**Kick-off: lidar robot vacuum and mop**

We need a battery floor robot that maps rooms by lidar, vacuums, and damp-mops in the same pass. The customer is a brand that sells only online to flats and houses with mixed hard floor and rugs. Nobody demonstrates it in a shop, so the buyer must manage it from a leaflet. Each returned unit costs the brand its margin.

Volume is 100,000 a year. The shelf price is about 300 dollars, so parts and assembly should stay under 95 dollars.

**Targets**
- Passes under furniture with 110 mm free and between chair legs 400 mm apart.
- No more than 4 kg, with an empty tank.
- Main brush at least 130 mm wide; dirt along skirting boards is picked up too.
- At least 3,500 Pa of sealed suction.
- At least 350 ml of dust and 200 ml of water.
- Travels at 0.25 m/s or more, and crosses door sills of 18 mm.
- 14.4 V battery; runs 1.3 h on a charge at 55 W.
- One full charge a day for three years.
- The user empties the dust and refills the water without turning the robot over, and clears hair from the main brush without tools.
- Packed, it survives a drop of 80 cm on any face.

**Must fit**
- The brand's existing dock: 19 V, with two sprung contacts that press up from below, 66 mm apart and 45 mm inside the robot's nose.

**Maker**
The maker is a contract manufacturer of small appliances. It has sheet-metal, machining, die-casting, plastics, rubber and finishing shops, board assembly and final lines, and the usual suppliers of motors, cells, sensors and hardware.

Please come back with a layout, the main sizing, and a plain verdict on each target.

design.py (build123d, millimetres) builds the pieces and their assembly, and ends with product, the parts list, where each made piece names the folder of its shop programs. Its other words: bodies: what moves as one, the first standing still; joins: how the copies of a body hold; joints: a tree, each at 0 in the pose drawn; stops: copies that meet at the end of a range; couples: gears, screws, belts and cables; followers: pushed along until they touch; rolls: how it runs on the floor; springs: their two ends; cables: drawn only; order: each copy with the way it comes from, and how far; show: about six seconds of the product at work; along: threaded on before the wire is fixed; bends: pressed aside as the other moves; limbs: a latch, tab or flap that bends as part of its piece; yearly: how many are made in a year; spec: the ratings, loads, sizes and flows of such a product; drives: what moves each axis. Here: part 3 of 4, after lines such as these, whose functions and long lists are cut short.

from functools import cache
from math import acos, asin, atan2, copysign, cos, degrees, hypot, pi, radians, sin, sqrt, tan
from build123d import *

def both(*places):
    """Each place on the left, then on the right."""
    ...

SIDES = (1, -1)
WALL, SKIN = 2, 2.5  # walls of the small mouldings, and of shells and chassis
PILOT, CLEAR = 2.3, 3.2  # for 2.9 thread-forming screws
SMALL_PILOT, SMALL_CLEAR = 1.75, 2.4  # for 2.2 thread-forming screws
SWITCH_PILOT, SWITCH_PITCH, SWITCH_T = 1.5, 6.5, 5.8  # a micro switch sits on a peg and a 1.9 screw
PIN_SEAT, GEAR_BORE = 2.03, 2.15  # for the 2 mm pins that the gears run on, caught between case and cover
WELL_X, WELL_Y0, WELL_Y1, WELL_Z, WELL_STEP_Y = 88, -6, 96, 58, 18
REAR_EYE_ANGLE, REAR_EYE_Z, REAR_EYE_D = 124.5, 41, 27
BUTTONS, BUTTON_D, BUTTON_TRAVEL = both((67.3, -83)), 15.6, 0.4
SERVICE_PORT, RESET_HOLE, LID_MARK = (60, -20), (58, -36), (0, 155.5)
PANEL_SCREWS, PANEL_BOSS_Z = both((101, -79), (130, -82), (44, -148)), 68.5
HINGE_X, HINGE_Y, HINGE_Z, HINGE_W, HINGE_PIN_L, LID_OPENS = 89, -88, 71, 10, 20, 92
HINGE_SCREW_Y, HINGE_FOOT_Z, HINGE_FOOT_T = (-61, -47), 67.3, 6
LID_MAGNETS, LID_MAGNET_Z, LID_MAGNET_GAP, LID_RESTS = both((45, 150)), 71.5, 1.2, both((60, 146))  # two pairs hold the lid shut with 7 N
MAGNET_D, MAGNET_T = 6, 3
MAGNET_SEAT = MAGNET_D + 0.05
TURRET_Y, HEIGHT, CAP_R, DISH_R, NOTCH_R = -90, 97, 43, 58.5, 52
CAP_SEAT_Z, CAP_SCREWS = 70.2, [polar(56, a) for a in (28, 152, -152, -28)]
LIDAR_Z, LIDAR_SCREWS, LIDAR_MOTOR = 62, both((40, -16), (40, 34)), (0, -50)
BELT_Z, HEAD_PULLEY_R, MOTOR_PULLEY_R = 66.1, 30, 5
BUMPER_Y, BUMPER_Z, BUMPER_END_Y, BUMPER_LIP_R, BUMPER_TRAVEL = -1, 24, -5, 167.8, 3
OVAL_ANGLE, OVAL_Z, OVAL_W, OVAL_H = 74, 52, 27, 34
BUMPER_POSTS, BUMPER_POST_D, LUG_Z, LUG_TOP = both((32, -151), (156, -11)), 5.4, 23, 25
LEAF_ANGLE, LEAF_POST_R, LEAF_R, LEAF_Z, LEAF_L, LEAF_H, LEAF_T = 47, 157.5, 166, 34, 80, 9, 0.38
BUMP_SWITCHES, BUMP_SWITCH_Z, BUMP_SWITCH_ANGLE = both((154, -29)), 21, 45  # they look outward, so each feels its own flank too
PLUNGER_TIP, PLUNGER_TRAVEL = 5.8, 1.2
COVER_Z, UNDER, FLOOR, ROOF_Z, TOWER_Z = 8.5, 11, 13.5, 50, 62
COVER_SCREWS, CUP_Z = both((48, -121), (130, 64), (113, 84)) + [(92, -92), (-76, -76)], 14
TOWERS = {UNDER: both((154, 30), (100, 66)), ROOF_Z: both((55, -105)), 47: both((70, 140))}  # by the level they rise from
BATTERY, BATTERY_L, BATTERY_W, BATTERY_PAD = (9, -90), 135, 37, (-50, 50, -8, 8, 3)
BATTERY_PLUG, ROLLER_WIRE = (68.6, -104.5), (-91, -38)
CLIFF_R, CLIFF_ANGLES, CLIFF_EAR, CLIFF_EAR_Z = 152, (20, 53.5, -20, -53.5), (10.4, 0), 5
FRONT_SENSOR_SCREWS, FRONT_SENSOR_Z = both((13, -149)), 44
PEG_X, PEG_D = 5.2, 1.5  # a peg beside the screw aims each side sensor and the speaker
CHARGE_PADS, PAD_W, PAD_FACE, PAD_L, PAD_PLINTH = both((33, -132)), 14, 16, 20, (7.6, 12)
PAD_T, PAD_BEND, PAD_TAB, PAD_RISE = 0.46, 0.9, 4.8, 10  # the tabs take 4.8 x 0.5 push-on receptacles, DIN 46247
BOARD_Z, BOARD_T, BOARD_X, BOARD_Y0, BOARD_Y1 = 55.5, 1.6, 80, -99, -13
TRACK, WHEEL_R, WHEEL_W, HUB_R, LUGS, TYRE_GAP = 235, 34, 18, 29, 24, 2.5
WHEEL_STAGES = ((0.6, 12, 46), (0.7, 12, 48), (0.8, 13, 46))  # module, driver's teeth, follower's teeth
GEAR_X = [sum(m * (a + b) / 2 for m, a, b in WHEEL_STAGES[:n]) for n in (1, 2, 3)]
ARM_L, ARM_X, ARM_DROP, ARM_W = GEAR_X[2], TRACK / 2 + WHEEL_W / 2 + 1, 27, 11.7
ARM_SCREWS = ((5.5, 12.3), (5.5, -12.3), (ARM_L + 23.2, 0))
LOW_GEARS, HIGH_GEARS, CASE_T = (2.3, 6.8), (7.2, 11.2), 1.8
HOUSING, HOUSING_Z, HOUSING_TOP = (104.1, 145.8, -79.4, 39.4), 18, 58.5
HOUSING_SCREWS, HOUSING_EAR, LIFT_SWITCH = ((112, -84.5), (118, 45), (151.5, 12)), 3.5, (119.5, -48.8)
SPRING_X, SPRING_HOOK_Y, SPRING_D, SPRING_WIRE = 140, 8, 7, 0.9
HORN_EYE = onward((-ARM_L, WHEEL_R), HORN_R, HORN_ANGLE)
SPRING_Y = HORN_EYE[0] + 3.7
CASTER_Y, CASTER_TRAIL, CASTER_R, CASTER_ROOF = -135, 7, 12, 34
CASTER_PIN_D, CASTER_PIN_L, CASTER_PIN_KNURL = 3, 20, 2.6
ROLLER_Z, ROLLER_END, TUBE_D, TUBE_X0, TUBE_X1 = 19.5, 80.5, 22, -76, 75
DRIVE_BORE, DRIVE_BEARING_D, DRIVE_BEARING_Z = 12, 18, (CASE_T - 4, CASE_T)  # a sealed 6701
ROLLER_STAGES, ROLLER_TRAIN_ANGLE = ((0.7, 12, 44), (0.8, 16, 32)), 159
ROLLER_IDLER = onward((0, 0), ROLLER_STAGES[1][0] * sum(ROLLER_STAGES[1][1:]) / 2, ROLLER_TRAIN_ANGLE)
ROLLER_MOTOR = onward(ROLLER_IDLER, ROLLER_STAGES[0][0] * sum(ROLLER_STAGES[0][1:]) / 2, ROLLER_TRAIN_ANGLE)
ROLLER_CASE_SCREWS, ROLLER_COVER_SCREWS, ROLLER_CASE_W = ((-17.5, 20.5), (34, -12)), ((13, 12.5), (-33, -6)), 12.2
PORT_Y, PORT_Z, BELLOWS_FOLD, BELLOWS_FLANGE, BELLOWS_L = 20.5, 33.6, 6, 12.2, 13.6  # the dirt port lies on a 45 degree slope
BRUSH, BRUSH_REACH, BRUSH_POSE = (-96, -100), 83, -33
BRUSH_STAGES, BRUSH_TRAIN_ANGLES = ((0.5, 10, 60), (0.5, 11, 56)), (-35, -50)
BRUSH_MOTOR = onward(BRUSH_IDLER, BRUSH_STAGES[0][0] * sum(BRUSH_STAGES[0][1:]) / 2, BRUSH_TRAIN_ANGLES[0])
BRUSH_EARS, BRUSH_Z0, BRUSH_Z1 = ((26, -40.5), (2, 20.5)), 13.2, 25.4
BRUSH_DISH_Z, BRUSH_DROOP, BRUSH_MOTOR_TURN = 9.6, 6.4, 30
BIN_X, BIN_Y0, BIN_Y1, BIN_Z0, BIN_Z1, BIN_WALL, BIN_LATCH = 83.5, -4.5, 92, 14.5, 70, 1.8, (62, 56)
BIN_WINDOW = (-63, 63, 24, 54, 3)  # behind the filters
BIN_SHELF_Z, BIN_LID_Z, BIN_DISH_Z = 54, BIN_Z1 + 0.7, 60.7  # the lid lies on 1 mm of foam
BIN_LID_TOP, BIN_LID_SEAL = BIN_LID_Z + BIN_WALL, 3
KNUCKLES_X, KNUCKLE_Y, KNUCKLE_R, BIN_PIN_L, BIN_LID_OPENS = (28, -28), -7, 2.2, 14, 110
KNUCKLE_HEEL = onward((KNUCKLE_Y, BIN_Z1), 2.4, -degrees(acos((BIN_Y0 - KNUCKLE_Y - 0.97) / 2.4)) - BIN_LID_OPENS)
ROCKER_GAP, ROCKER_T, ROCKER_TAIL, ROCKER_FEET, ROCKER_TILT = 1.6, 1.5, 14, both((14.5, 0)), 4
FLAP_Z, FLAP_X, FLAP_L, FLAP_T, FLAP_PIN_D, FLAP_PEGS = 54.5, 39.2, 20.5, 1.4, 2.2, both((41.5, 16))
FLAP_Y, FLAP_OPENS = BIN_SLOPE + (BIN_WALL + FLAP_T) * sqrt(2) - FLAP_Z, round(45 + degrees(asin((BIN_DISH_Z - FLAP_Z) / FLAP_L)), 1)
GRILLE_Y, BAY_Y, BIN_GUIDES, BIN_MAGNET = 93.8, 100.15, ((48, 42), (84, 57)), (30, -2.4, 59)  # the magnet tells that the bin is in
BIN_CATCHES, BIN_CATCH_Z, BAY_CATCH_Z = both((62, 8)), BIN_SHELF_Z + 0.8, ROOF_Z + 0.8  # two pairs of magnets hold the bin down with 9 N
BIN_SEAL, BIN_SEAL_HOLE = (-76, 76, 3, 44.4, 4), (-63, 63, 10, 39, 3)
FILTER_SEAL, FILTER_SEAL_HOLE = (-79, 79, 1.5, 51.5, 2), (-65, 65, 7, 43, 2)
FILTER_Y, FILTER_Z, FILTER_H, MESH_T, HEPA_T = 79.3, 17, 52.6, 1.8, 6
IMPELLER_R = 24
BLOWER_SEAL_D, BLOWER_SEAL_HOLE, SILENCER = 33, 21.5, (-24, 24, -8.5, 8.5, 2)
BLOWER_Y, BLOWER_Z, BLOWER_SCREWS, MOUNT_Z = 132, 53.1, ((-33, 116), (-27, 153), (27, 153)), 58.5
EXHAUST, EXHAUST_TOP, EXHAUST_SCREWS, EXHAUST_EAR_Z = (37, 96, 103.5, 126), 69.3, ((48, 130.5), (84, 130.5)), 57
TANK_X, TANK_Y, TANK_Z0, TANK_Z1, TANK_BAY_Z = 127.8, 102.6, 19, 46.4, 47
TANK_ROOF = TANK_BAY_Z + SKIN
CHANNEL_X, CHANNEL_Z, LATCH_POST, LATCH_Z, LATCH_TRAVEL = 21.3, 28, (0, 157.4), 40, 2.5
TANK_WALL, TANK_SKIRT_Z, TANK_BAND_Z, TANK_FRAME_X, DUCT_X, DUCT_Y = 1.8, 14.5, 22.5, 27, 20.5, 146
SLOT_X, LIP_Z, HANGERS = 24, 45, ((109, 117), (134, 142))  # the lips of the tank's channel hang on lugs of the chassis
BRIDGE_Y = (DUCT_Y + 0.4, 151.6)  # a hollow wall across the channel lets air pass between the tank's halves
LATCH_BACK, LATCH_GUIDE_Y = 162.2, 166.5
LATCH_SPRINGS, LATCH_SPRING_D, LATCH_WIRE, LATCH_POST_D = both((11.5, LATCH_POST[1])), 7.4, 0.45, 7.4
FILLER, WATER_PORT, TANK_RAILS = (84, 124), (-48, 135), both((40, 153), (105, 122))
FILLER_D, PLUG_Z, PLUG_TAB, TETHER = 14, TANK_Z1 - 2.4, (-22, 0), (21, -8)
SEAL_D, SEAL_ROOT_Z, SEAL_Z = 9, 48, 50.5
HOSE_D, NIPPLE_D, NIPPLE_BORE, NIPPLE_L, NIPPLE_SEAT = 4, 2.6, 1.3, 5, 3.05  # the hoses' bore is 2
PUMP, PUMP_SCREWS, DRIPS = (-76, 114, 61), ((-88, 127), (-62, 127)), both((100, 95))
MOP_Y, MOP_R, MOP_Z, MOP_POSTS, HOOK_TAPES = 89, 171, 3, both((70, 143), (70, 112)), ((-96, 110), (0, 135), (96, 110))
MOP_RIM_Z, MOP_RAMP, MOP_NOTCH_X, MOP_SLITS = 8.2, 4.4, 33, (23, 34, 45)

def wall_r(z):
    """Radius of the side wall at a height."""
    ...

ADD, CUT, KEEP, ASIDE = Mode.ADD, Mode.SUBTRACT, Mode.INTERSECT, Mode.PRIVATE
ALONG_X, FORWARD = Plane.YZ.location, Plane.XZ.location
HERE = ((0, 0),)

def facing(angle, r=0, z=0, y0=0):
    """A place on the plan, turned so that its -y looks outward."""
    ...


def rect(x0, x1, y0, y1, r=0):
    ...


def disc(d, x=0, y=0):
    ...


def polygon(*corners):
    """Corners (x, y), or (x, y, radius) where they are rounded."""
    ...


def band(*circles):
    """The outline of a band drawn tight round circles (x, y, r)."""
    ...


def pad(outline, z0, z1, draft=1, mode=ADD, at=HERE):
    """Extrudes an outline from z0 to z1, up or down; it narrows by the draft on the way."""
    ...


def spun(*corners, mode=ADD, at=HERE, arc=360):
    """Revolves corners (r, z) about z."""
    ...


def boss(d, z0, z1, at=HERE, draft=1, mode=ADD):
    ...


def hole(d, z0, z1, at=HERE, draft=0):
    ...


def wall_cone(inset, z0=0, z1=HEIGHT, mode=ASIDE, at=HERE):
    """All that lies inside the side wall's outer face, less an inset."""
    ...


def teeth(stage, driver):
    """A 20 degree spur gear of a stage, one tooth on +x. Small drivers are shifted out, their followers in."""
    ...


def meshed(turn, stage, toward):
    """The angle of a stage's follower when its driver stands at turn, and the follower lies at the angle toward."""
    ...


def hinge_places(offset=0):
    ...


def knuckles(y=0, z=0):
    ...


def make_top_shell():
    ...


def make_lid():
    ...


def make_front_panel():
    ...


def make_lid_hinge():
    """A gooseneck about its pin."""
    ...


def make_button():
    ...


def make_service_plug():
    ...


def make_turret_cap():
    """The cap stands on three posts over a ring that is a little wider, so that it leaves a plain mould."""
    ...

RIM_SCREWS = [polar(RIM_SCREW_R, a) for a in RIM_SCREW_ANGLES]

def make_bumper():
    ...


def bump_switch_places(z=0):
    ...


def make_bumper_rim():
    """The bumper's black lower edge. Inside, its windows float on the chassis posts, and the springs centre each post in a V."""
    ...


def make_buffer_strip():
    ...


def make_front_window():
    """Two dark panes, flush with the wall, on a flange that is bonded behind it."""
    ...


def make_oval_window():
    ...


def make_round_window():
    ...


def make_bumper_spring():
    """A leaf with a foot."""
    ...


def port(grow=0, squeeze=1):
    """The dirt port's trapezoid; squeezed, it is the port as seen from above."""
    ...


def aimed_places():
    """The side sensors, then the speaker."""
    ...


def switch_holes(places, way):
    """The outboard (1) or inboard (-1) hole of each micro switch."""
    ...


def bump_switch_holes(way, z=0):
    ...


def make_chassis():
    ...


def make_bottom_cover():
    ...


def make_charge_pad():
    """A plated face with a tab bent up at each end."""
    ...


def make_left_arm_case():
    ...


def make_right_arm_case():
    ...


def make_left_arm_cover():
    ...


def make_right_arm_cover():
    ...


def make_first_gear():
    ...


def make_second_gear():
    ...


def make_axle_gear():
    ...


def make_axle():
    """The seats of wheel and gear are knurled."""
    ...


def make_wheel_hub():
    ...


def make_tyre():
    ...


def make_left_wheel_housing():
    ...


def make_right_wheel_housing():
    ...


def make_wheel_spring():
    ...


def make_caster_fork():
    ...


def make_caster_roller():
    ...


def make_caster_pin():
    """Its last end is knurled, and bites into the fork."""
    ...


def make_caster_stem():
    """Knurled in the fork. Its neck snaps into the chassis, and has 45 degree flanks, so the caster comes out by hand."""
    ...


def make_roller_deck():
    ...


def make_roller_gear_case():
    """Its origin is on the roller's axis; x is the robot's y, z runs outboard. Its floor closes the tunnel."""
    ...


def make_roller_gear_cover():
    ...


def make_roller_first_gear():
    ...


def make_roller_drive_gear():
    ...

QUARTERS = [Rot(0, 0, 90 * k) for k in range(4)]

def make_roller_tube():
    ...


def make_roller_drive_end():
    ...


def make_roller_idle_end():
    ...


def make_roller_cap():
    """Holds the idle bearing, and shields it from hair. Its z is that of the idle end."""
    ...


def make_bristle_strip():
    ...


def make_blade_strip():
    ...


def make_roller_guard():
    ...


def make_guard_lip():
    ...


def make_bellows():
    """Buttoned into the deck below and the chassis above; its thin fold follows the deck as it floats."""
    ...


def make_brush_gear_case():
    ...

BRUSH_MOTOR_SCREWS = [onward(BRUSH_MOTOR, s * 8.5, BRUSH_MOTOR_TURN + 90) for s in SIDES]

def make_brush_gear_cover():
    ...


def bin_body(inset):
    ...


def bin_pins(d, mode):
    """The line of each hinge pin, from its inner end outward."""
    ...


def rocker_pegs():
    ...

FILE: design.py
@cache
def make_bin_body():
    shelf, (x, y, z), r = BIN_SHELF_Z + BIN_WALL, BIN_MAGNET, FLAP_PIN_D / 2 + 0.15
    with BuildPart() as inside:
        pad(rect(x - 4.3, x + 4.3, BIN_Y0 + 1, y + MAGNET_T + 1.3), BIN_SHELF_Z + 1, z + 3.5)
        boss(9, BIN_SHELF_Z + 1, BIN_CATCH_Z + MAGNET_T, BIN_CATCHES)
        for side in SIDES:  # forks for the flap
            pad(rect(side * (FLAP_X + 0.2), side * (FLAP_X + 3.4), FLAP_Y - 5, FLAP_Y + 3.2), 46, shelf, 0.5)
        add(bin_body(0.5), mode=KEEP)
    with BuildPart() as p:
        add(bin_body(0))
        add(bin_body(BIN_WALL), mode=CUT)
        for side in SIDES:  # ribs in front of the filters
            pad(rect(side * 77, side * (BIN_X - 1.2), 77.4, FILTER_Y), BIN_Z0 + 1, 50, 0.6)
        add(inside.part)
        pad(rect(x - MAGNET_SEAT / 2, x + MAGNET_SEAT / 2, y - 0.03, y + MAGNET_T + 0.03), z - MAGNET_D / 2, BIN_Z1 - 5, 0, CUT)
        hole(MAGNET_SEAT, BIN_CATCH_Z, BIN_DISH_Z, BIN_CATCHES)
        for side in SIDES:
            pad(band((FLAP_Y, FLAP_Z, r), (FLAP_Y, shelf + 2, r + 0.05)), side * FLAP_X, side * (FLAP_X + 4), 0, CUT, [ALONG_X])
        boss(2, shelf, shelf + 1.5, FLAP_PEGS, 0)
        pad(port(0, sqrt(0.5)), 20, 60, 0, CUT, [(0, PORT_Y + BELLOWS_L * sqrt(0.5))])
        pad(rect(*BIN_WINDOW), -100, -86, 0, CUT, [FORWARD])
        hole(2.5, -2, 1, rocker_pegs())
        # two lugs for each knuckle of the lid
        lugs = [Pos(x + side * 5.1, 0) * ALONG_X for x in KNUCKLES_X for side in SIDES]
        pad(disc(2 * KNUCKLE_R, KNUCKLE_Y, BIN_Z1), -1.9, 1.9, 0, at=lugs)
        pad(polygon((KNUCKLE_Y, BIN_Z1), (BIN_Y0 + 0.5, BIN_Z1), (BIN_Y0 + 0.5, BIN_Z1 - 6), (KNUCKLE_Y - 1.4, BIN_Z1 - 1.6)), -1.9, 1.9, 0, at=lugs)
        bin_pins(PIN_SEAT, CUT)
    return p.part


def bin_lid_outline(inset):
    return (inset - BIN_X, BIN_X - inset, BIN_Y0 + inset, BIN_Y1 - inset, 1)


def bin_lid_knuckle():
    """Seen along x. Its heel meets the bin's front wall when the lid is open."""
    inner = KNUCKLE_Y + KNUCKLE_R
    with BuildSketch(mode=ASIDE) as sketch:
        add(band((KNUCKLE_Y, BIN_Z1, KNUCKLE_R), (*KNUCKLE_HEEL, 1)))
        add(polygon((KNUCKLE_Y, BIN_Z1), (inner, BIN_Z1), (inner, BIN_LID_Z), (BIN_Y0 + 1, BIN_LID_Z), (BIN_Y0 + 1, BIN_LID_TOP), (KNUCKLE_Y + 1, BIN_LID_TOP), (KNUCKLE_Y - 0.8, BIN_Z1 + 1.9)))
    return sketch.sketch


def make_bin_lid():
    dish = lambda g: polygon((-16 - g, 21 - g, 3), (16 + g, 21 - g, 3), (25 + g, 32, 3), (25 + g, 55 + g, 3), (-25 - g, 55 + g, 3), (-25 - g, 32, 3))
    inner, low = BIN_LID_SEAL + 0.1, BIN_Z1 - 3
    with BuildPart() as p:
        pad(rect(*bin_lid_outline(0)), BIN_LID_Z, BIN_LID_TOP, 0)
        pad(rect(inner - BIN_X, BIN_X - inner, BIN_Y0 + inner, 80.2, 1), BIN_LID_Z, low)  # its rear edge holds the filters on their seal
        pad(rect(inner + 1.3 - BIN_X, BIN_X - inner - 1.3, BIN_Y0 + inner + 1.3, 78.9, 0.5), low, BIN_LID_Z, mode=CUT)
        pad(dish(BIN_WALL), BIN_LID_Z, BIN_DISH_Z, 3)
        pad(dish(0), BIN_LID_TOP, BIN_DISH_Z + BIN_WALL, 3, CUT)
        pad(rect(-14, 14, 37, 39), BIN_DISH_Z + BIN_WALL, BIN_LID_TOP)  # the bar that finger and thumb pinch
        pad(bin_lid_knuckle(), -3, 3, 0, at=[Pos(at) * ALONG_X for at in knuckles()])
        bin_pins(GEAR_BORE, CUT)
    return p.part


def make_bin_lid_seal():
    with BuildPart() as p:
        pad(rect(*bin_lid_outline(0.1)), 0, 1, 0)
        pad(rect(*bin_lid_outline(BIN_LID_SEAL)), 0, 1, 0, CUT)
    return p.part

def make_bin_latch():
    """A rocker on two torsion bars, whose feet are welded to the bin: a thumb presses the tail in, and the hook leaves the lid."""
    hook, z0, z1 = BIN_LID_TOP + 0.05 - BIN_LATCH[1], ROCKER_GAP, ROCKER_GAP + ROCKER_T
    top, foot = hook + 1.6, ROCKER_FEET[0][0]
    with BuildPart() as p:
        pad(polygon((-12, -ROCKER_TAIL, 1.5), (12, -ROCKER_TAIL, 1.5), (12, top, 8), (-12, top, 8)), z0, z1, 0)
        pad(rect(-5, 5, -3.1, 3.1, 0.6), z0, z1, 0, CUT, both((10, 0)))
        pad(rect(-foot, foot, -1.7, 1.7), z0, z1, 0)
        boss(4, 0, z1, ROCKER_FEET, 0)
        boss(2.4, 0, -BIN_WALL, ROCKER_FEET, 0)
        pad(polygon((hook, z0), (hook, -0.8), (hook + 0.3, -0.8), (top, 0.2), (top, z0)), -4, 4, 0, at=[ALONG_X])
        pad(rect(-6, 6, -ROCKER_TAIL, 1.2 - ROCKER_TAIL), z0, ROCKER_TAIL * sin(radians(ROCKER_TILT)), 0)  # stop
        spun((4.5, z1), (5, z1 - 0.4), (8, z1 - 0.4), (8.5, z1), mode=CUT, at=[(0, 7)], arc=180)
        hole(2.4, z1, z1 - 0.4, draft=30)
    return p.part


def make_bin_flap():
    """Lies on the dirt port by its weight."""
    with BuildPart() as p:
        pad(polygon((-FLAP_X, 0), (FLAP_X, 0), (FLAP_X, FLAP_L, 2), (-FLAP_X, FLAP_L, 2)), 0, -FLAP_T, 0)
        boss(FLAP_PIN_D, -FLAP_X - 3.4, FLAP_X + 3.4, [ALONG_X], 0)
    return p.part


def make_flap_keeper():
    """Shuts a fork of the flap."""
    with BuildPart() as p:
        pad(rect(-2.6, 2.6, -2.8, FLAP_Y + 3 - FLAP_PEGS[0][1], 1), 0, 1.5, 0)
        hole(2.1, 0, 1.5)
    return p.part


FILTERS = Location((0, FILTER_Y, FILTER_Z), (-1.07, 0, 0)) * FORWARD  # they lean with the bin's rear wall
GRILLE = Location((0, GRILLE_Y, FLOOR), (-1, 0, 0)) * FORWARD  # it leans with the wall behind it


def make_intake_grille():
    with BuildPart() as p:
        pad(rect(-86.6, 86.6, 0.1, 44.4, 1.5), 0, -5.5)
        pad(rect(-84.9, 84.9, 1.8, 42.7, 1), -5.5, -WALL, mode=CUT)
        pad(rect(-20, 20, -1.2, 1.2, 1), 0, -WALL, 0, CUT, [(x, 11.4 + 4.4 * row) for x in (-42, 0, 42) for row in range(7)])
    return p.part


def make_bin_seal():
    with BuildPart() as p:
        pad(rect(*BIN_SEAL), 0, 4, 0)
        pad(rect(*BIN_SEAL_HOLE), 0, 4, 0, CUT)
    return p.part


def make_filter_seal():
    with BuildPart() as p:
        pad(rect(*FILTER_SEAL), 0, 3, 0)
        pad(rect(*FILTER_SEAL_HOLE), 0, 3, 0, CUT)
    return p.part


def make_blower_duct():
    """Covers the air channel, and closes the notch behind the grille."""
    z = TANK_ROOF
    with BuildPart() as p:
        pad(polygon((-18.5, BAY_Y), (18.5, BAY_Y), (18.5, 102.4), (22.5, 102.4), (22.5, 148.5, 3), (-22.5, 148.5, 3), (-22.5, 102.4), (-18.5, 102.4)), z, z + 1.5, 0)
        pad(rect(-18.5, 18.5, BAY_Y, 102), z + 1.5, WELL_Z, 0.5)
        pad(rect(-18.3, 18.3, 104, 143.9, 2.4), z, z - 1.5)
        pad(rect(-17.1, 17.1, 105.2, 142.7, 1.2), z - 1.5, z, mode=CUT)
        hole(21, z - 2, z + 2, [(0, BLOWER_Y)])
    return p.part


def make_blower_seal():
    with BuildPart() as p:
        boss(BLOWER_SEAL_D, 0, 3, draft=0)
        hole(BLOWER_SEAL_HOLE, 0, 3)
    return p.part


def exhaust_body():
    return pad(rect(*EXHAUST), TANK_ROOF, EXHAUST_TOP, 1, ASIDE)


def make_exhaust_duct():
    x0, x1, y0, y1 = EXHAUST
    z = TANK_ROOF
    with BuildPart() as p:
        add(exhaust_body())
        pad(band((0, 0, 3.2), (0, -4, 3.6)), EXHAUST_EAR_Z, EXHAUST_EAR_Z + WALL, 0, at=EXHAUST_SCREWS)
        pad(rect(x0 - 5, x1 + 5, y0 + 1.6, y1 - 1.6, 1), z, EXHAUST_TOP - 1.6, mode=CUT)
        hole(CLEAR, EXHAUST_EAR_Z, EXHAUST_TOP, EXHAUST_SCREWS)
    return p.part


def make_silencer():
    with BuildPart() as p:
        pad(rect(*SILENCER), 0, 3, 0)
    return p.part


# Tank and mop
def tank_plan(inset):
    return rect(inset - TANK_X, TANK_X - inset, TANK_Y + inset, 190, 5 - inset)


def tank_body(inset, z0, z1, edge=0):
    with BuildPart(mode=ASIDE) as p:
        pad(tank_plan(inset), z0, z1)
        if edge:
            fillet(p.edges().group_by(Axis.Z)[-1], edge)
        wall_cone(0.2 + inset, mode=KEEP)
    return p.part


def tank_slot(mode, start=TANK_Y):
    """The channel under its lips; it widens toward the front."""
    more = (TANK_Y - start) * tan(radians(0.5))
    return pad(rect(-SLOT_X - more, SLOT_X + more, CHANNEL_Z - 0.4 - more, LIP_Z + more), -start, -BRIDGE_Y[0], 0.5, mode, [FORWARD])


def filler_recess(grow):
    """Takes the plug, its tab and tether, and a fingertip under the tab."""
    for outline, z in ((band((0, 0, 10.2 + grow), (*PLUG_TAB, 8 + grow)), PLUG_Z), (band((0, 0, 5 + grow), (*TETHER, 4.6 + grow)), PLUG_Z), (disc(18 + 2 * grow, *PLUG_TAB), PLUG_Z - 4)):
        pad(outline, TANK_Z1, z - grow, 1, CUT, [FILLER])


@cache
def make_tank_top():
    wall, (x, y), lane = TANK_WALL, WATER_PORT, TANK_Z1 - 0.8
    with BuildPart() as room:
        add(tank_body(wall, TANK_Z0, TANK_Z1 - wall, 0.8))
        pad(rect(-SLOT_X - 2, SLOT_X + 2, 90, BRIDGE_Y[0] + wall), TANK_Z1, CHANNEL_Z - 2, mode=CUT)
        pad(rect(-CHANNEL_X - wall, CHANNEL_X + wall, BRIDGE_Y[1] - 1.6, 190), TANK_Z1, CHANNEL_Z - 2, mode=CUT)
        pad(rect(-CHANNEL_X - 3.7, CHANNEL_X + 3.7, LATCH_GUIDE_Y - 3, 190), TANK_Z1, CHANNEL_Z - 2, mode=CUT)
        pad(rect(x - 6.5, x + 6.5, 90, y), TANK_Z1, lane - wall, mode=CUT)
        filler_recess(wall)
        hole(6.4, TANK_Z1, TANK_Z0 + 1, [WATER_PORT], 0.7)  # dip tube
    with BuildPart() as p:
        add(tank_body(0, TANK_Z0, TANK_Z1, 2.5))
        add(pad(tank_plan(0), TANK_Z0, TANK_BAND_Z, 1, ASIDE) & wall_cone(-0.1))
        add(room.part, mode=CUT)
        # lines that frame the latch
        add([line - wall_cone(0.6) for line in pad(rect(-0.5, 0.5, 160, 180), TANK_Z1, TANK_BAND_Z, 0.5, ASIDE, both((TANK_FRAME_X, 0)))], mode=CUT)
        # the channel with its flared mouth
        tank_slot(CUT)
        pad(polygon((-27, 100), (27, 100), (CHANNEL_X, 107), (CHANNEL_X, BRIDGE_Y[0]), (-CHANNEL_X, BRIDGE_Y[0]), (-CHANNEL_X, 107)), TANK_Z1, LIP_Z - 1, 0, CUT)
        # the latch's pocket, with a groove on each side of its ledge
        pad(rect(-CHANNEL_X, CHANNEL_X, BRIDGE_Y[1], 190), TANK_Z1, CHANNEL_Z, mode=CUT)
        pad(rect(-CHANNEL_X - 2, CHANNEL_X + 2, LATCH_GUIDE_Y - 1.25, LATCH_GUIDE_Y + 1.25), TANK_Z1, CHANNEL_Z, 0.5, CUT)
        boss(LATCH_POST_D, CHANNEL_Z, LATCH_Z + WALL, [LATCH_POST], 0.5)
        spun((1.7, CHANNEL_Z), (3, CHANNEL_Z), (2.9, CHANNEL_Z + 2.5), (1.8, CHANNEL_Z + 2.5), at=LATCH_SPRINGS)
        hole(PILOT + 0.05, LATCH_Z + WALL, CHANNEL_Z + 0.5, [LATCH_POST], 0.5)
        # the seal passes freely along a lane, and climbs onto its seat at the end
        pad(polygon((90, lane), (y - 8.5, lane), (y - 5, TANK_Z1), (90, TANK_Z1)), x - 5, x + 5, 0, CUT, [ALONG_X])
        hole(3.4, TANK_Z1, TANK_Z0, [WATER_PORT], 0.6)
        filler_recess(0)
        hole(FILLER_D, PLUG_Z - 4, TANK_Z1, [FILLER])
        boss(3.4, PLUG_Z, PLUG_Z + 2, [Pos(FILLER) * Pos(TETHER)], 0)
    return p.part


def make_tank_base():
    under, skirt = TANK_Z0 - WALL, TANK_SKIRT_Z
    down = lambda inset, z0, z1: pad(tank_plan(inset), z0, z1, 1, ASIDE) & boss(2 * (wall_r(TANK_Z0) - 0.2 - inset), z0, z1, draft=3, mode=ASIDE)
    with BuildPart() as p:
        add(down(0, TANK_Z0, skirt))
        add(down(WALL, skirt, under), mode=CUT)
        add(tank_body(2, TANK_Z0, TANK_Z0 + 1) - down(3.2, TANK_Z0 + 1, TANK_Z0))  # tongue that locates the weld
        for x, end in TANK_RAILS:
            pad(rect(x - 0.8, x + 0.8, TANK_Y + 1, end + 8), under, skirt)
        pad(polygon((TANK_Y - 1, skirt), (TANK_Y + 1.6, skirt), (TANK_Y - 1, skirt + 3.3)), -130, 130, 0, CUT, [ALONG_X])  # lead-in
        boss(12.6, under, skirt, MOP_POSTS)
        boss(9.6, TANK_Z0, TANK_Z0 + 2.6, MOP_POSTS)
        hole(9.3, skirt, under, MOP_POSTS)
        hole(MAGNET_SEAT, under, under + MAGNET_T, MOP_POSTS)
    return p.part


def make_tank_plug():
    """With a tab to peel it out by, and a tether whose eye is stretched over a peg."""
    seat, r = PLUG_Z, FILLER_D / 2 + 0.15
    with BuildPart() as p:
        spun((0, seat + 1.8), (9.6, seat + 1.8), (9.6, seat), (r, seat), (r, seat - 3), (6.5, seat - 4), (5.6, seat - 4), (5.5, seat), (0, seat))
        pad(band((0, 0, 6), (PLUG_TAB[0] + 5, 0, 4.5)), seat, seat + 1.4, 0)
        pad(band((0, 0, 1.6), (*TETHER, 1.5)), seat, seat + 1, 0)
        boss(7, seat, seat + 1.8, [TETHER], 0)
        hole(3, seat, seat + 2, [TETHER])
        hole(0.6, seat, seat + 2)  # lets air in as the pump draws
    return p.part


def make_tank_latch():
    """Pressed down by its ledge, it frees its hook from the chassis."""
    half, ledge, top, back = CHANNEL_X - 0.6, CHANNEL_Z + LATCH_TRAVEL + 1, TANK_Z1 - 0.2, LATCH_BACK
    with BuildPart() as p:
        pad(rect(-half, half, back, 180), ledge - 1, top, 0.5)
        pad(rect(-half - 2, half + 2, LATCH_GUIDE_Y - 1, LATCH_GUIDE_Y + 1), ledge - 1, top, 0.5)  # tongues guide it beside the finger
        wall_cone(0.4, mode=KEEP)
        pad(rect(WALL - half, half - WALL, back + 2.2, 190, 1), top, ledge + WALL, mode=CUT)
        pad(rect(WALL - half, half - WALL, back + WALL, 169.5, 1), ledge - 1, ledge + 0.2, mode=CUT)
        # a loose sleeve keeps it on the post, between its two springs
        pad(rect(-16, 16, BRIDGE_Y[1] + 0.7, back + 1, 1), LATCH_Z, LATCH_Z + WALL, 0)
        pad(rect(-16, 16, back - 0.2, back + 1.5), LATCH_Z, ledge - 1)
        boss(10.4, LATCH_Z, ledge - 1, [LATCH_POST], 0.5)
        spun((1.7, LATCH_Z), (3, LATCH_Z), (2.9, LATCH_Z - 2), (1.8, LATCH_Z - 2), at=LATCH_SPRINGS)
        pad(polygon((back + 0.15, top - 1), (back + 0.15, top + 0.4), (back + 1.9, top + 2.2), (back + 2.2, top + 2.2), (back + 2.2, top - 1)), -6, 6, 0, at=[ALONG_X])
        hole(LATCH_POST_D + 0.6, ledge - 1, LATCH_Z + WALL, [LATCH_POST], 0.5)
    return p.part


def make_latch_spring():
    with BuildPart() as p:
        boss(LATCH_SPRING_D, 0, LATCH_Z - CHANNEL_Z, draft=0)
        hole(LATCH_SPRING_D - 2 * LATCH_WIRE, 0, LATCH_Z - CHANNEL_Z)
    return p.part


def make_water_grommet():
    """Pressed into a cup of the chassis."""
    r, root, tip = SEAL_D / 2 + 0.2, SEAL_ROOT_Z, TANK_Z1 - 0.5
    with BuildPart() as p:
        spun((1.5, SEAL_Z), (r - 0.4, SEAL_Z), (r, SEAL_Z - 0.5), (r, root), (2.4, root), (4.1, tip + 0.3), (4.1, tip), (3.5, tip), (1.5, root))
    return p.part


def mop_outline(grow):
    with BuildSketch(mode=ASIDE) as sketch:
        Circle(MOP_R + grow)
        add(rect(-200, 200, MOP_Y - grow, 200), mode=KEEP)
        fillet(sketch.vertices(), 5 + grow)
    return sketch.sketch


def mop_ramp(rise, mode=KEEP):
    """All that lies over the plate's underside, raised; it turns up at the front to ride over sills."""
    start, z = MOP_Y + MOP_RAMP + 0.4 * rise, MOP_Z + rise
    return pad(polygon((start, z), (200, z), (200, 30), (start - 30 + z, 30)), -200, 200, 0, mode, [ALONG_X])


def make_mop_plate():
    top, rim, post_top = MOP_Z + SKIN, MOP_RIM_Z, TANK_Z0 - WALL
    with BuildPart() as ribbing:
        pad(rect(-0.7, 0.7, 100, MOP_R), top, top + 0.6, 10, at=[(side * x, 0) for side in SIDES for x in range(38, 122, 4)])
        spun((156, top), (MOP_R - 1.5, top), (MOP_R - 1.5, rim), (156, rim), mode=KEEP)
    with BuildPart() as p:
        pad(mop_outline(0), MOP_Z, rim, 3)
        mop_ramp(0)
        add(pad(mop_outline(-WALL), rim, top, 3, ASIDE) & mop_ramp(WALL, ASIDE), mode=CUT)
        pad(rect(-0.7, 0.7, -MOP_R + 1, -140), top, rim - 0.6, at=[Rot(0, 0, 180 + a) for a in (-42, -31, -18, 18, 31, 42)])
        pad(rect(-0.7, 0.7, 150, 162), top, rim - 1, at=[(side * x, 0) for side in SIDES for x in range(6, 34, 4)])  # grip ribs
        add(ribbing.part)
        # the rim dips under the latch, and has three slits on each side
        pad(rect(-MOP_NOTCH_X, MOP_NOTCH_X, 150, 190), rim, top + 0.5, 30, CUT)
        pad(rect(-0.7, 0.7, -2, 1), rim, MOP_Z, 1, CUT, [facing(180 + side * a, MOP_R) for a in MOP_SLITS for side in SIDES])
        boss(9.3, top, post_top, MOP_POSTS, 0.5)
        hole(6, MOP_Z, post_top - 4.5, MOP_POSTS, 1)
        hole(MAGNET_SEAT, post_top, post_top - MAGNET_T, MOP_POSTS)
        hole(5, MOP_Z, rim, DRIPS)
        pad(rect(-20, 20, -10, 10, 2), MOP_Z, MOP_Z + 0.8, 0, CUT, HOOK_TAPES)
    return p.part


def make_hook_tape():
    with BuildPart() as p:
        pad(rect(-19.8, 19.8, -9.8, 9.8, 2), 0, 0.8, 0)
    return p.part


def make_mop_cloth():
    """Its front edge follows the plate's ramp."""
    with BuildPart() as p:
        pad(mop_outline(1.5), 0, MOP_RIM_Z - 1.5, 0)
        fillet(p.edges().group_by(Axis.Z)[0], 1.2)
        mop_ramp(-MOP_Z)
        mop_ramp(0, CUT)
    return p.part


# Bought parts, to their catalogue sizes
def pan_screw(d, length, head, high, point):
    with BuildPart() as p:
        spun((0, -length), (d / 2 - point * 0.5, -length), (d / 2, point - length), (d / 2, 0), (head / 2, 0), (head / 2, high * 0.5), (head * 0.32, high), (0, high))
        pad(rect(-d * 0.45, d * 0.45, -d * 0.1, d * 0.1), high * 0.4, high, 0, CUT, [Rot(0, 0, 0), Rot(0, 0, 90)])
    return p.part


def make_screw(length):
    return pan_screw(2.9, length, 5.5, 2.4, 2.3)


def make_small_screw(length):
    return pan_screw(2.2, length, 4.2, 1.8, 1.76)


def ring(bore, outside, z0, z1):
    with BuildPart() as p:
        spun((bore / 2, z0), (outside / 2, z0), (outside / 2, z1), (bore / 2, z1))
    return p.part


def dowel(d, length):
    with BuildPart() as p:
        spun((0, 0), (d / 2 - 0.2, 0), (d / 2, 0.2), (d / 2, length - 0.2), (d / 2 - 0.2, length), (0, length))
    return p.part


def motor_can(d, length, pilot, shaft, pitch, thread):
    """A brushed motor with its face on z = 0 and two tapped holes on y."""
    spun((0, 1.7), (pilot / 2, 1.7), (pilot / 2, 0), (d / 2, 0, 0.8), (d / 2, -length, 0.8), (0, -length))
    hole(shaft + 0.06, 2, -length - 3)
    hole(d - 5, -5, 4 - length)
    hole(thread, 0, -3, [(0, pitch / 2), (0, -pitch / 2)])


def motor_rotor(d, length, shaft, reach):
    boss(shaft, -length, reach, draft=0)
    boss(d - 6, -5.2, 4.2 - length, draft=0)


def motor_threads(pitch, d, lead):
    return [{"male": False, "d": d, "pitch": lead, "from": [0, s * pitch / 2, 0], "to": [0, s * pitch / 2, -3]} for s in SIDES]


def make_wheel_motor():
    with BuildPart() as p:
        boss(24, -30, -32.4, draft=0)  # encoder board with its plug
        pad(rect(-5, 5, 7, 10.5), -32.4, -36, 0)
        motor_can(24.4, 30.8, 6.4, 2, 17, 3)
    return p.part


def make_wheel_motor_rotor():
    with BuildPart() as p:
        motor_rotor(24.4, 30.8, 2, 8)
        boss(2, -30, -34, draft=0)
        boss(12, -33, -35.5, draft=0)  # encoder magnet
    return p.part


def make_brush_motor():
    with BuildPart() as p:
        motor_can(24.4, 30.8, 6.4, 2, 17, 3)
        pad(rect(-0.3, 0.3, -1, 1), -30.8, -34, 0, at=[(8, 0), (-8, 0)])
    return p.part


def make_brush_motor_rotor():
    with BuildPart() as p:
        motor_rotor(24.4, 30.8, 2, 8.2)
    return p.part


def make_roller_motor():
    with BuildPart() as p:
        motor_can(27.7, 38, 10, 2.3, 16, 2.5)
        pad(rect(-1.4, 1.4, -0.3, 0.3), -38, -42, 0, at=[(0, 10), (0, -10)])
    return p.part


def make_roller_motor_rotor():
    with BuildPart() as p:
        motor_rotor(27.7, 38, 2.3, 11.8)
    return p.part


def pinion(stage, bore, z0, z1):
    with BuildPart() as p:
        pad(teeth(stage, True), z0, z1, 0)
        hole(bore + 0.03, z0, z1)  # room for retaining compound
    return p.part


def make_lidar_base():
    with BuildPart() as p:
        pad(band((0, 0, 36), (*LIDAR_MOTOR, 13)), LIDAR_Z, LIDAR_Z + WALL, 0)
        for x, y in LIDAR_SCREWS:
            pad(band((x, y, 4.2), (x / 2, y / 2, 7)), LIDAR_Z, LIDAR_Z + WALL, 0)
        spun((7, LIDAR_Z), (14, LIDAR_Z), (14, 66), (12.5, 66), (12.5, 73), (7, 73))  # bearing spigot round the power coil
        pad(rect(22, 30, -40, -28), LIDAR_Z, LIDAR_Z + WALL, 0)  # seat of the plug
        hole(CLEAR, LIDAR_Z, 70, LIDAR_SCREWS)
        hole(4, LIDAR_Z, 70, [LIDAR_MOTOR])
    return p.part


def make_lidar_head():
    r = HEAD_PULLEY_R
    with BuildPart() as p:
        spun((18.5, 66), (20.5, 64.6), (r + 0.6, 64.6), (r - 0.75, BELT_Z - 0.4), (r - 0.75, BELT_Z + 0.4), (r + 0.6, 67.6), (r + 0.6, 68.6), (39.5, 68.6), (39.5, 93.5, 2), (0, 93.5),
             (0, 92), (38, 92), (38, 70.6), (20.5, 70.6), (20.5, 75), (17, 75), (17, 73), (18.5, 73))
        pad(rect(-24, 24, 6, 26, 2), 75, 88, 0)  # laser and line sensor
        for x in (-15, 15):
            boss(7, -26, -31, [Pos(x, 0, 82.5) * FORWARD], 0)
        pad(rect(-22, 22, 79, 86, 3), -45, -31.5, 0, CUT, [FORWARD])
    return p.part


def make_lidar_motor():
    with BuildPart() as p:
        boss(24.4, LIDAR_Z, LIDAR_Z - 12.3, draft=0)
        hole(2.06, LIDAR_Z, LIDAR_Z - 10)
    return p.part


def make_lidar_pulley():
    r = MOTOR_PULLEY_R
    with BuildPart() as p:
        spun((0, LIDAR_Z - 9.9), (1, LIDAR_Z - 9.9), (1, 64.6), (r + 0.6, 64.6), (r - 0.75, BELT_Z - 0.4), (r - 0.75, BELT_Z + 0.4), (r + 0.6, 67.6), (0, 67.6))
    return p.part


def make_lidar_belt():
    path = band((0, 0, HEAD_PULLEY_R), (*LIDAR_MOTOR, MOTOR_PULLEY_R)).wire()
    with BuildPart() as p:
        sweep(Plane(path @ 0, z_dir=path % 0) * disc(1.48), path)
    return p.part


def make_blower_housing():
    """About its own axis, with the inlet below and the outlet toward +x."""
    z0, z1 = BLOWER_Z, BLOWER_Z + 14.5
    with BuildPart() as p:
        pad(band((0, 0, 27.5), (-1, -1, 28.2), (2, 1, 27.5)), z0, z1, 0)
        pad(rect(0, 41, -26, -8.5), z0, z1, 0)
        for x, y in BLOWER_SCREWS:
            pad(band((x, y - BLOWER_Y, 5), (x * 0.6, (y - BLOWER_Y) * 0.6, 6)), MOUNT_Z + 1.5, MOUNT_Z + 3.5, 0)
        boss(30, z1, z1 + 2.5, draft=0)  # stator
        pad(rect(-15, 15, -15, 15, 4), z1 + 2.5, z1 + 3.7, 0)  # driver board
        hole(52, z0 + 1.5, z1 - 1.5)
        pad(rect(0, 42, -24.5, -10), z0 + 1.5, z1 - 1.5, 0, CUT)
        hole(21, z0, z0 + 2)
        hole(3.06, z1 - 2, z1 + 3)
        hole(6, MOUNT_Z, z1, [(x, y - BLOWER_Y) for x, y in BLOWER_SCREWS])
    return p.part


def make_blower_impeller():
    z0, z1 = BLOWER_Z + 2.5, BLOWER_Z + 12.5
    with BuildPart() as p:
        spun((0, z1 - 5), (4, z1 - 5), (9, z1 - 1), (IMPELLER_R, z1 - 1), (IMPELLER_R, z1), (1.5, z1), (1.5, z1 + 4.9), (0, z1 + 4.9))
        spun((10.5, z0), (IMPELLER_R, z0), (IMPELLER_R, z0 + 0.8), (10.5, z0 + 0.8))
        pad(polygon((11, 0), (17.5, 6.5), (19.5, 13.6), (18.7, 13.8), (16.7, 6.9), (10.6, 0.7)), z0 + 0.8, z1 - 1, 0, at=[Rot(0, 0, 40 * k) for k in range(9)])
    return p.part


def make_mount_grommet():
    with BuildPart() as p:
        spun((2, 0), (4.2, 0), (4.2, 1.5), (3, 1.5), (3, 3.5), (4.2, 3.5), (4.2, 5), (2, 5))
    return p.part


def make_mount_eyelet():
    """The screw clamps this, not the rubber."""
    with BuildPart() as p:
        spun((1.55, 0), (1.98, 0), (1.98, 5), (3.5, 5), (3.5, 5.4), (1.55, 5.4))
    return p.part


def nipple(z, at):
    """A barbed spigot for a hose."""
    r, top = NIPPLE_D / 2, z + NIPPLE_L
    return spun((0, z), (r, z), (r, top - 2.6), (r + 0.2, top - 2.4), (r - 0.3, top), (0, top), at=at)


def make_hose_nipple():
    shank = (NIPPLE_SEAT - 0.05) / 2
    with BuildPart() as p:
        spun((0, -1.8), (shank - 0.3, -1.8), (shank, -1.5), (shank, 0), (shank + 0.8, 0), (shank + 0.8, 0.8), (0, 0.8))
        nipple(0, HERE)
        hole(NIPPLE_BORE, -2, NIPPLE_L)
    return p.part


def make_pump():
    x, y, z = PUMP
    with BuildPart() as p:
        boss(15.5, 24, 0, [ALONG_X], 0)
        pad(rect(-8.5, 8.5, -8.5, 8.5, 4), 0, -20, 0, at=[ALONG_X])
        nipple(20, [Location((0, a, b), (0, -90, 0)) for a, b in ((4, 4), (4, -4), (-4, 0))])  # inlet and two outlets
        ears = [(a - x, b - y) for a, b in PUMP_SCREWS]
        pad(rect(-4.5, 4.5, -9, 4.5, 4), MOUNT_Z + 1.5 - z, MOUNT_Z + 3.5 - z, 0, at=ears)
        hole(6, -5, 5, ears)
    return p.part


def make_battery():
    """Eight 18650 cells, four in series by two, and their protection board in a sleeve."""
    with BuildPart() as p:
        pad(rect(-BATTERY_W / 2, BATTERY_W / 2, 0, BATTERY_W, 9.2), -BATTERY_L / 2, BATTERY_L / 2, 0, at=[ALONG_X])
        pad(rect(-7.4, 7.4, -2.9, 2.9), BATTERY_W - 5, BATTERY_W + 4, 0, at=[(BATTERY_PLUG[0] - BATTERY[0], BATTERY_PLUG[1] - BATTERY[1])])  # JST XH socket, 5 ways
    return p.part


def make_micro_switch():
    with BuildPart() as p:
        pad(rect(-6.4, 6.4, -4.5, 2), 0, SWITCH_T, 0)
        pad(rect(-0.45, 0.45, 2, 5), 2.7, 3.1, 0, at=[(-5, 0), (0, 0), (5, 0)])
        hole(2, 0, SWITCH_T, both((SWITCH_PITCH / 2, 0)))
        pad(rect(-1.05, 1.05, -4.5, -2.2), 1.35, 4.45, 0, CUT)
    return p.part


def make_micro_switch_plunger():
    with BuildPart() as p:
        pad(rect(-1, 1, -PLUNGER_TIP, -3.4), 1.4, 4.4, 0)
    return p.part


def make_tact_switch():
    with BuildPart() as p:
        pad(rect(-3, 3, -3, 3), 0, 3.5, 0)
        hole(3.56, 3.5, 1.6)
    return p.part


def make_tact_switch_plunger():
    with BuildPart() as p:
        boss(3.5, 1.6 + BUTTON_TRAVEL, 5, draft=0)
    return p.part


def make_cliff_sensor():
    with BuildPart() as p:
        pad(rect(-7, 7, -3.5, 3.5), 0, 9, 0)
        boss(4, 0, -2, [(-3, 0), (3, 0)], 5)
        pad(band((4, 0, 2.6), (*CLIFF_EAR, 2.5)), CLIFF_EAR_Z, CLIFF_EAR_Z + WALL, 0)
        hole(SMALL_CLEAR, 0, 9, [CLIFF_EAR])
    return p.part


def make_side_sensor():
    with BuildPart() as p:
        pad(rect(-7, 7, -4, 4, 1), 0, 7, 0)
        boss(4.5, 4, 5.5, [Pos(x, 0, 3.5) * FORWARD for x in (-3.6, 3.6)], 10)
        hole(SMALL_CLEAR, 0, 7)
        hole(PEG_D + 0.1, 0, 2.5, both((PEG_X, 0)))
    return p.part


def make_front_sensor():
    with BuildPart() as p:
        pad(rect(-19, 19, -162, -144.5, 2), 0, WALL, 0)
        pad(rect(-21, 21, -162, -157), 0, 27, 0)
        boss(5, 162, 163.5, [Pos(x, 0, z) * FORWARD for x in (-15, -5, 5, 15) for z in (6.5, 24)], 10)
        hole(CLEAR, 0, WALL, FRONT_SENSOR_SCREWS)
    return p.part


def make_speaker():
    with BuildPart() as p:
        pad(rect(-7, 7, -7, 4, 1), 0, WALL, 0)
        hole(PEG_D + 0.1, 0, WALL, both((PEG_X, 0)))
        spun((0, 4), (7, 4), (14, 7), (14, 9.5), (12.5, 9.5), (4, 7), (0, 7.6), at=[Pos(0, 0, 15) * FORWARD])
        pad(rect(-4, 4, -9, -6), 0, 3, 0)
        hole(CLEAR, 0, WALL)
    return p.part


def make_mesh_filter():
    """y is up, and the air passes toward -z."""
    with BuildPart() as p:
        pad(rect(-80.9, 80.9, -0.5, FILTER_H, 1), 0, -MESH_T, 0)
        for face, way in ((0, -1), (-MESH_T, 1)):  # the mesh lies thin between the frame's bars
            pad(rect(-17, 17, 3, 48, 1), face, face + way * 0.75, 0, CUT, [(x, 0) for x in (-57, -19, 19, 57)])
    return p.part


def make_pleated_filter():
    x0, x1, y0, y1, r = FILTER_SEAL_HOLE
    folds = [(-66 + 3 * k, 0.4 if k % 2 else HEPA_T - 1.2) for k in range(45)]
    with BuildPart() as p:
        pad(rect(-80.9, 80.9, -0.5, FILTER_H, 1), 0, -HEPA_T, 0)
        pad(rect(x0, x1, y0, y1), 0, -HEPA_T, 0, CUT)
        pad(polygon(*folds, *[(x, y + 0.8) for x, y in folds[::-1]]), y0 - 1, y1 + 1, 0, at=[Rot(-90, 0, 0)])
    return p.part


# Places
TURRET, BUMPER, BRUSH_AXIS = Pos(0, TURRET_Y), Pos(0, BUMPER_Y), Pos(*BRUSH)
ARMS = [Plane((s * ARM_X, -ARM_L, WHEEL_R), x_dir=(0, 1, 0), z_dir=(s, 0, 0)).location for s in SIDES]
ROLLER_AXIS = Pos(0, 0, ROLLER_Z) * ALONG_X
ROLLER_CASE, IDLE_END = ROLLER_AXIS * Pos(0, 0, ROLLER_END), ROLLER_AXIS * Pos(0, 0, TUBE_X0) * Rot(180, 0, 0)
BRUSH_MOTOR_SEAT = BRUSH_AXIS * Location((*BRUSH_MOTOR, BRUSH_Z1 + CASE_T), (0, 0, BRUSH_MOTOR_TURN)) * Rot(180, 0, 0)
HINGES = [Pos(x, y, HINGE_Z) * ALONG_X for x, y in hinge_places(HINGE_Y)]
LIFT_SWITCHES, BOARD_TOP = both(LIFT_SWITCH), BOARD_Z + BOARD_T
*SIDE_SENSORS, SPEAKER = [facing(*aim) for aim in aimed_places()]
LEAVES = [facing(s * LEAF_ANGLE, LEAF_POST_R, LEAF_Z, BUMPER_Y) for s in SIDES]
MOUNTS, BUMP_SEATS, FLAP = BLOWER_SCREWS + PUMP_SCREWS, bump_switch_places(BUMP_SWITCH_Z), Location((0, FLAP_Y, FLAP_Z), (-45, 0, 0))
# each gear is turned into mesh with its driver
FIRST_TURN = meshed(0, WHEEL_STAGES[0], 0)
SECOND_TURN = meshed(FIRST_TURN, WHEEL_STAGES[1], 0)
AXLE_TURN = meshed(SECOND_TURN, WHEEL_STAGES[2], 0)
ROLLER_IDLER_TURN = meshed(0, ROLLER_STAGES[0], ROLLER_TRAIN_ANGLE - 180)
ROLLER_TURN = meshed(ROLLER_IDLER_TURN, ROLLER_STAGES[1], ROLLER_TRAIN_ANGLE - 180)
BRUSH_IDLER_TURN = meshed(0, BRUSH_STAGES[0], BRUSH_TRAIN_ANGLES[0] + 180)
BRUSH_TURN = BRUSH_POSE + (meshed(BRUSH_IDLER_TURN, BRUSH_STAGES[1], BRUSH_TRAIN_ANGLES[1] + 180) - BRUSH_POSE) % (360 / BRUSH_STAGES[1][2])
ROLLER_POSE = ROLLER_AXIS * Rot(0, 0, ROLLER_TURN)
# The main board's sockets, by what they feed
SOCKETS = {"battery": (70, -94), "charge": (75, -70), "left sensors": (75, -53), "left wheel": (75, -32), "lidar": (50, -73),
           "front sensor": (-70, -94), "side brush": (-75, -70), "right sensors": (-75, -53), "right wheel": (-75, -32),
           "roller": (-64, -18), "pump": (-55.5, -18), "blower": (-44.5, -18), "speaker": (-33.5, -18)}


def on(places, z):
    return [Pos(x, y, z) for x, y in places]


def under(places, z):
    return [Location((x, y, z), (180, 0, 0)) for x, y in places]


def turned(place, angle):
    return Location(tuple(place), angle)


def copies(part, places):
    return [place * part for place in places]


if __name__ == "__main__":
    screw, short_screw, long_screw = make_screw(9.5), make_screw(6.5), make_screw(13)
    small_screw, case_screw, sensor_screw = make_small_screw(6.5), make_small_screw(9.5), make_small_screw(13)
    motor_screw, gear_pin, washer = pan_screw(3, 4, 5.6, 2.4, 0.4), dowel(2, 14), ring(4.3, 12, 0, 1)
    switch_screw = pan_screw(1.9, 10, 3.6, 1.58, 1.52)
    in_arms = lambda *places: [arm * place for arm in ARMS for place in places]
    upright_motors = [ARMS[0], ARMS[1] * Rot(0, 0, 180)]

    magnet, switch, plunger = dowel(MAGNET_D, MAGNET_T), make_micro_switch(), make_micro_switch_plunger()
    assembly = Compound(children=[
        Location() * make_chassis(),  # Chassis-1
        Location() * make_bottom_cover(),  # Bottom cover-1
        *copies(screw, under(COVER_SCREWS, CUP_Z - 1.8)),  # Cover screw
        *copies(make_charge_pad(), on(CHARGE_PADS, COVER_Z - PAD_T)),  # Charge pad
        Location() * make_top_shell(),  # Top shell-1
        *copies(screw, under(sum(TOWERS.values(), []), TOWER_Z - WALL)),  # Shell screw
        *copies(make_round_window(), [facing(s * REAR_EYE_ANGLE) for s in SIDES]),  # Round window
        Location() * make_front_panel(),  # Front panel-1
        *copies(small_screw, under(PANEL_SCREWS, PANEL_BOSS_Z - WALL)),  # Panel screw
        Location() * make_lid(),  # Lid-1
        *copies(make_lid_hinge(), HINGES),  # Lid hinge
        *copies(dowel(3, HINGE_PIN_L), [hinge * Pos(0, 0, -HINGE_PIN_L / 2) for hinge in HINGES]),  # Hinge pin
        *copies(sensor_screw, under([p for y in HINGE_SCREW_Y for p in hinge_places(y)], HINGE_FOOT_Z - HINGE_FOOT_T)),  # Hinge screw
        *copies(magnet, on(LID_MAGNETS, LID_MAGNET_Z)),  # Lid magnet
        *copies(magnet, on(LID_MAGNETS, LID_MAGNET_Z - LID_MAGNET_GAP - MAGNET_T)),  # Shell magnet
        *copies(make_button(), on(BUTTONS, 0)),  # Button
        *copies(make_tact_switch(), on(BUTTONS, BOARD_TOP)),  # Button switch
        *copies(make_tact_switch_plunger(), on(BUTTONS, BOARD_TOP)),  # Button switch plunger
        Pos(*SERVICE_PORT) * make_service_plug(),  # Service plug-1
        TURRET * make_turret_cap(),  # Turret cap-1
        *copies(small_screw, [TURRET * p for p in on(CAP_SCREWS, CAP_SEAT_Z + WALL)]),  # Cap screw
        TURRET * make_lidar_base(),  # Lidar base-1
        TURRET * make_lidar_head(),  # Lidar head-1
        TURRET * ring(25, 28.8, 66, 73),  # Lidar bearing inner ring-1
        TURRET * ring(28.9, 37, 66, 73),  # Lidar bearing outer ring-1
        TURRET * Pos(*LIDAR_MOTOR) * make_lidar_motor(),  # Lidar motor-1
        TURRET * Pos(*LIDAR_MOTOR) * make_lidar_pulley(),  # Lidar pulley-1
        TURRET * Pos(0, 0, BELT_Z) * make_lidar_belt(),  # Lidar belt-1
        *copies(screw, [TURRET * p for p in on(LIDAR_SCREWS, LIDAR_Z + WALL)]),  # Lidar screw
        BUMPER * make_bumper(),  # Bumper-1
        BUMPER * make_bumper_rim(),  # Bumper rim-1
        *copies(small_screw, [BUMPER * p for p in under(RIM_SCREWS, LUG_Z)]),  # Rim screw
        BUMPER * make_buffer_strip(),  # Buffer strip-1
        BUMPER * make_front_window(),  # Front window-1
        *copies(make_oval_window(), [BUMPER * facing(s * OVAL_ANGLE) for s in SIDES]),  # Oval window
        *copies(washer, on(BUMPER_POSTS, LUG_TOP + 0.2)),  # Bumper washer
        *copies(short_screw, on(BUMPER_POSTS, LUG_TOP + 1.2)),  # Bumper screw
        *copies(make_bumper_spring(), LEAVES),  # Bumper spring
        *copies(short_screw, [leaf * Pos(0, 0, LEAF_T) for leaf in LEAVES]),  # Leaf screw
        *copies(switch, BUMP_SEATS),  # Bumper switch
        *copies(plunger, BUMP_SEATS),  # Bumper switch plunger
        Location() * make_left_wheel_housing(),  # Left wheel housing-1
        Location() * make_right_wheel_housing(),  # Right wheel housing-1
        *copies(screw, on(both(*HOUSING_SCREWS), HOUSING_Z + HOUSING_EAR)),  # Housing screw
        ARMS[0] * make_left_arm_case(),  # Left arm case-1
        ARMS[1] * make_right_arm_case(),  # Right arm case-1
        ARMS[0] * make_left_arm_cover(),  # Left arm cover-1
        ARMS[1] * make_right_arm_cover(),  # Right arm cover-1
        *copies(case_screw, in_arms(*on(ARM_SCREWS, ARM_W + CASE_T))),  # Arm screw
        *copies(make_wheel_motor(), upright_motors),  # Wheel motor
        *copies(make_wheel_motor_rotor(), ARMS),  # Wheel motor rotor
        *copies(motor_screw, in_arms(*on(((0, 8.5), (0, -8.5)), CASE_T))),  # Wheel motor screw
        *copies(pinion(WHEEL_STAGES[0], 2, 2.1, 7), ARMS),  # Wheel pinion
        *copies(gear_pin, in_arms(*on([(x, 0) for x in GEAR_X[:2]], -0.5))),  # Arm pin
        *copies(make_first_gear(), in_arms(turned((GEAR_X[0], 0), FIRST_TURN))),  # First gear
        *copies(make_second_gear(), in_arms(turned((GEAR_X[1], 0), SECOND_TURN))),  # Second gear
        *copies(make_axle_gear(), in_arms(turned((ARM_L, 0), AXLE_TURN))),  # Axle gear
        *copies(make_axle(), in_arms(Pos(ARM_L, 0))),  # Axle
        *copies(ring(5, 8, CASE_T - 8, CASE_T), in_arms(Pos(ARM_L, 0))),  # Axle bush
        *copies(make_wheel_hub(), in_arms(Pos(ARM_L, 0))),  # Wheel hub
        *copies(make_tyre(), in_arms(Pos(ARM_L, 0))),  # Tyre
        *copies(make_wheel_spring(), [Location((s * SPRING_X, SPRING_Y, HORN_EYE[1]), (-90, 0, 0)) for s in SIDES]),  # Wheel spring
        *copies(switch, on(LIFT_SWITCHES, HOUSING_TOP)),  # Lift switch
        *copies(plunger, on(LIFT_SWITCHES, HOUSING_TOP)),  # Lift switch plunger
        *copies(switch_screw, bump_switch_holes(1, BUMP_SWITCH_Z + SWITCH_T) + on(switch_holes(LIFT_SWITCHES, 1), HOUSING_TOP + SWITCH_T)),  # Switch screw
        Pos(0, CASTER_Y) * make_caster_fork(),  # Caster fork-1
        Pos(0, CASTER_Y) * make_caster_stem(),  # Caster stem-1
        Pos(0, CASTER_Y + CASTER_TRAIL, CASTER_R) * ALONG_X * make_caster_roller(),  # Caster roller-1
        Pos(-CASTER_PIN_L / 2, CASTER_Y + CASTER_TRAIL, CASTER_R) * ALONG_X * make_caster_pin(),  # Caster pin-1
        Location() * make_roller_deck(),  # Roller deck-1
        ROLLER_CASE * make_roller_gear_case(),  # Roller gear case-1
        *copies(small_screw, [ROLLER_CASE * p for p in on(ROLLER_CASE_SCREWS, CASE_T)]),  # Roller case screw
        ROLLER_CASE * make_roller_gear_cover(),  # Roller gear cover-1
        *copies(case_screw, [ROLLER_CASE * p for p in on(ROLLER_COVER_SCREWS, ROLLER_CASE_W + CASE_T)]),  # Roller cover screw
        ROLLER_CASE * Pos(*ROLLER_MOTOR) * make_roller_motor(),  # Roller motor-1
        ROLLER_CASE * Pos(*ROLLER_MOTOR) * make_roller_motor_rotor(),  # Roller motor rotor-1
        *copies(pan_screw(2.5, 4, 5, 2.1, 0.3), [ROLLER_CASE * Pos(*ROLLER_MOTOR) * Pos(0, s * 8, CASE_T) for s in SIDES]),  # Roller motor screw
        ROLLER_CASE * Pos(*ROLLER_MOTOR) * pinion(ROLLER_STAGES[0], 2.3, 7, 11.8),  # Roller pinion-1
        ROLLER_CASE * Pos(*ROLLER_IDLER) * gear_pin,  # Roller gear pin-1
        ROLLER_CASE * turned(ROLLER_IDLER, ROLLER_IDLER_TURN) * make_roller_first_gear(),  # Roller first gear-1
        ROLLER_CASE * Rot(0, 0, ROLLER_TURN) * make_roller_drive_gear(),  # Roller drive gear-1
        ROLLER_CASE * ring(DRIVE_BORE, 13.8, *DRIVE_BEARING_Z),  # Drive bearing inner ring-1
        ROLLER_CASE * ring(13.9, DRIVE_BEARING_D, *DRIVE_BEARING_Z),  # Drive bearing outer ring-1
        ROLLER_POSE * make_roller_tube(),  # Roller tube-1
        ROLLER_POSE * Pos(0, 0, TUBE_X1) * make_roller_drive_end(),  # Roller drive end-1
        IDLE_END * Rot(0, 0, -ROLLER_TURN) * make_roller_idle_end(),  # Roller idle end-1
        *copies(make_bristle_strip(), [ROLLER_POSE * quarter for quarter in QUARTERS[::2]]),  # Bristle strip
        *copies(make_blade_strip(), [ROLLER_POSE * quarter for quarter in QUARTERS[1::2]]),  # Blade strip
        IDLE_END * Pos(0, 0, 9.3) * ring(4, 5.6, 0, 4),  # Roller bearing inner ring-1
        IDLE_END * Pos(0, 0, 9.3) * ring(5.9, 9, 0, 4),  # Roller bearing outer ring-1
        IDLE_END * make_roller_cap(),  # Roller cap-1
        Location() * make_roller_guard(),  # Roller guard-1
        Pos(0, 17.5) * FORWARD * make_guard_lip(),  # Guard lip-1
        Location((0, PORT_Y, PORT_Z), (-45, 0, 0)) * make_bellows(),  # Bellows-1
        BRUSH_AXIS * make_brush_gear_case(),  # Brush gear case-1
        BRUSH_AXIS * make_brush_gear_cover(),  # Brush gear cover-1
        *copies(screw, [BRUSH_AXIS * p for p in on(BRUSH_EARS, BRUSH_Z1 + CASE_T)]),  # Brush case screw
        BRUSH_MOTOR_SEAT * make_brush_motor(),  # Brush motor-1
        BRUSH_MOTOR_SEAT * make_brush_motor_rotor(),  # Brush motor rotor-1
        *copies(motor_screw, [BRUSH_AXIS * p for p in under(BRUSH_MOTOR_SCREWS, BRUSH_Z1)]),  # Brush motor screw
        BRUSH_AXIS * Pos(*BRUSH_MOTOR) * pinion(BRUSH_STAGES[0], 2, 19.1, 22.6),  # Brush pinion-1
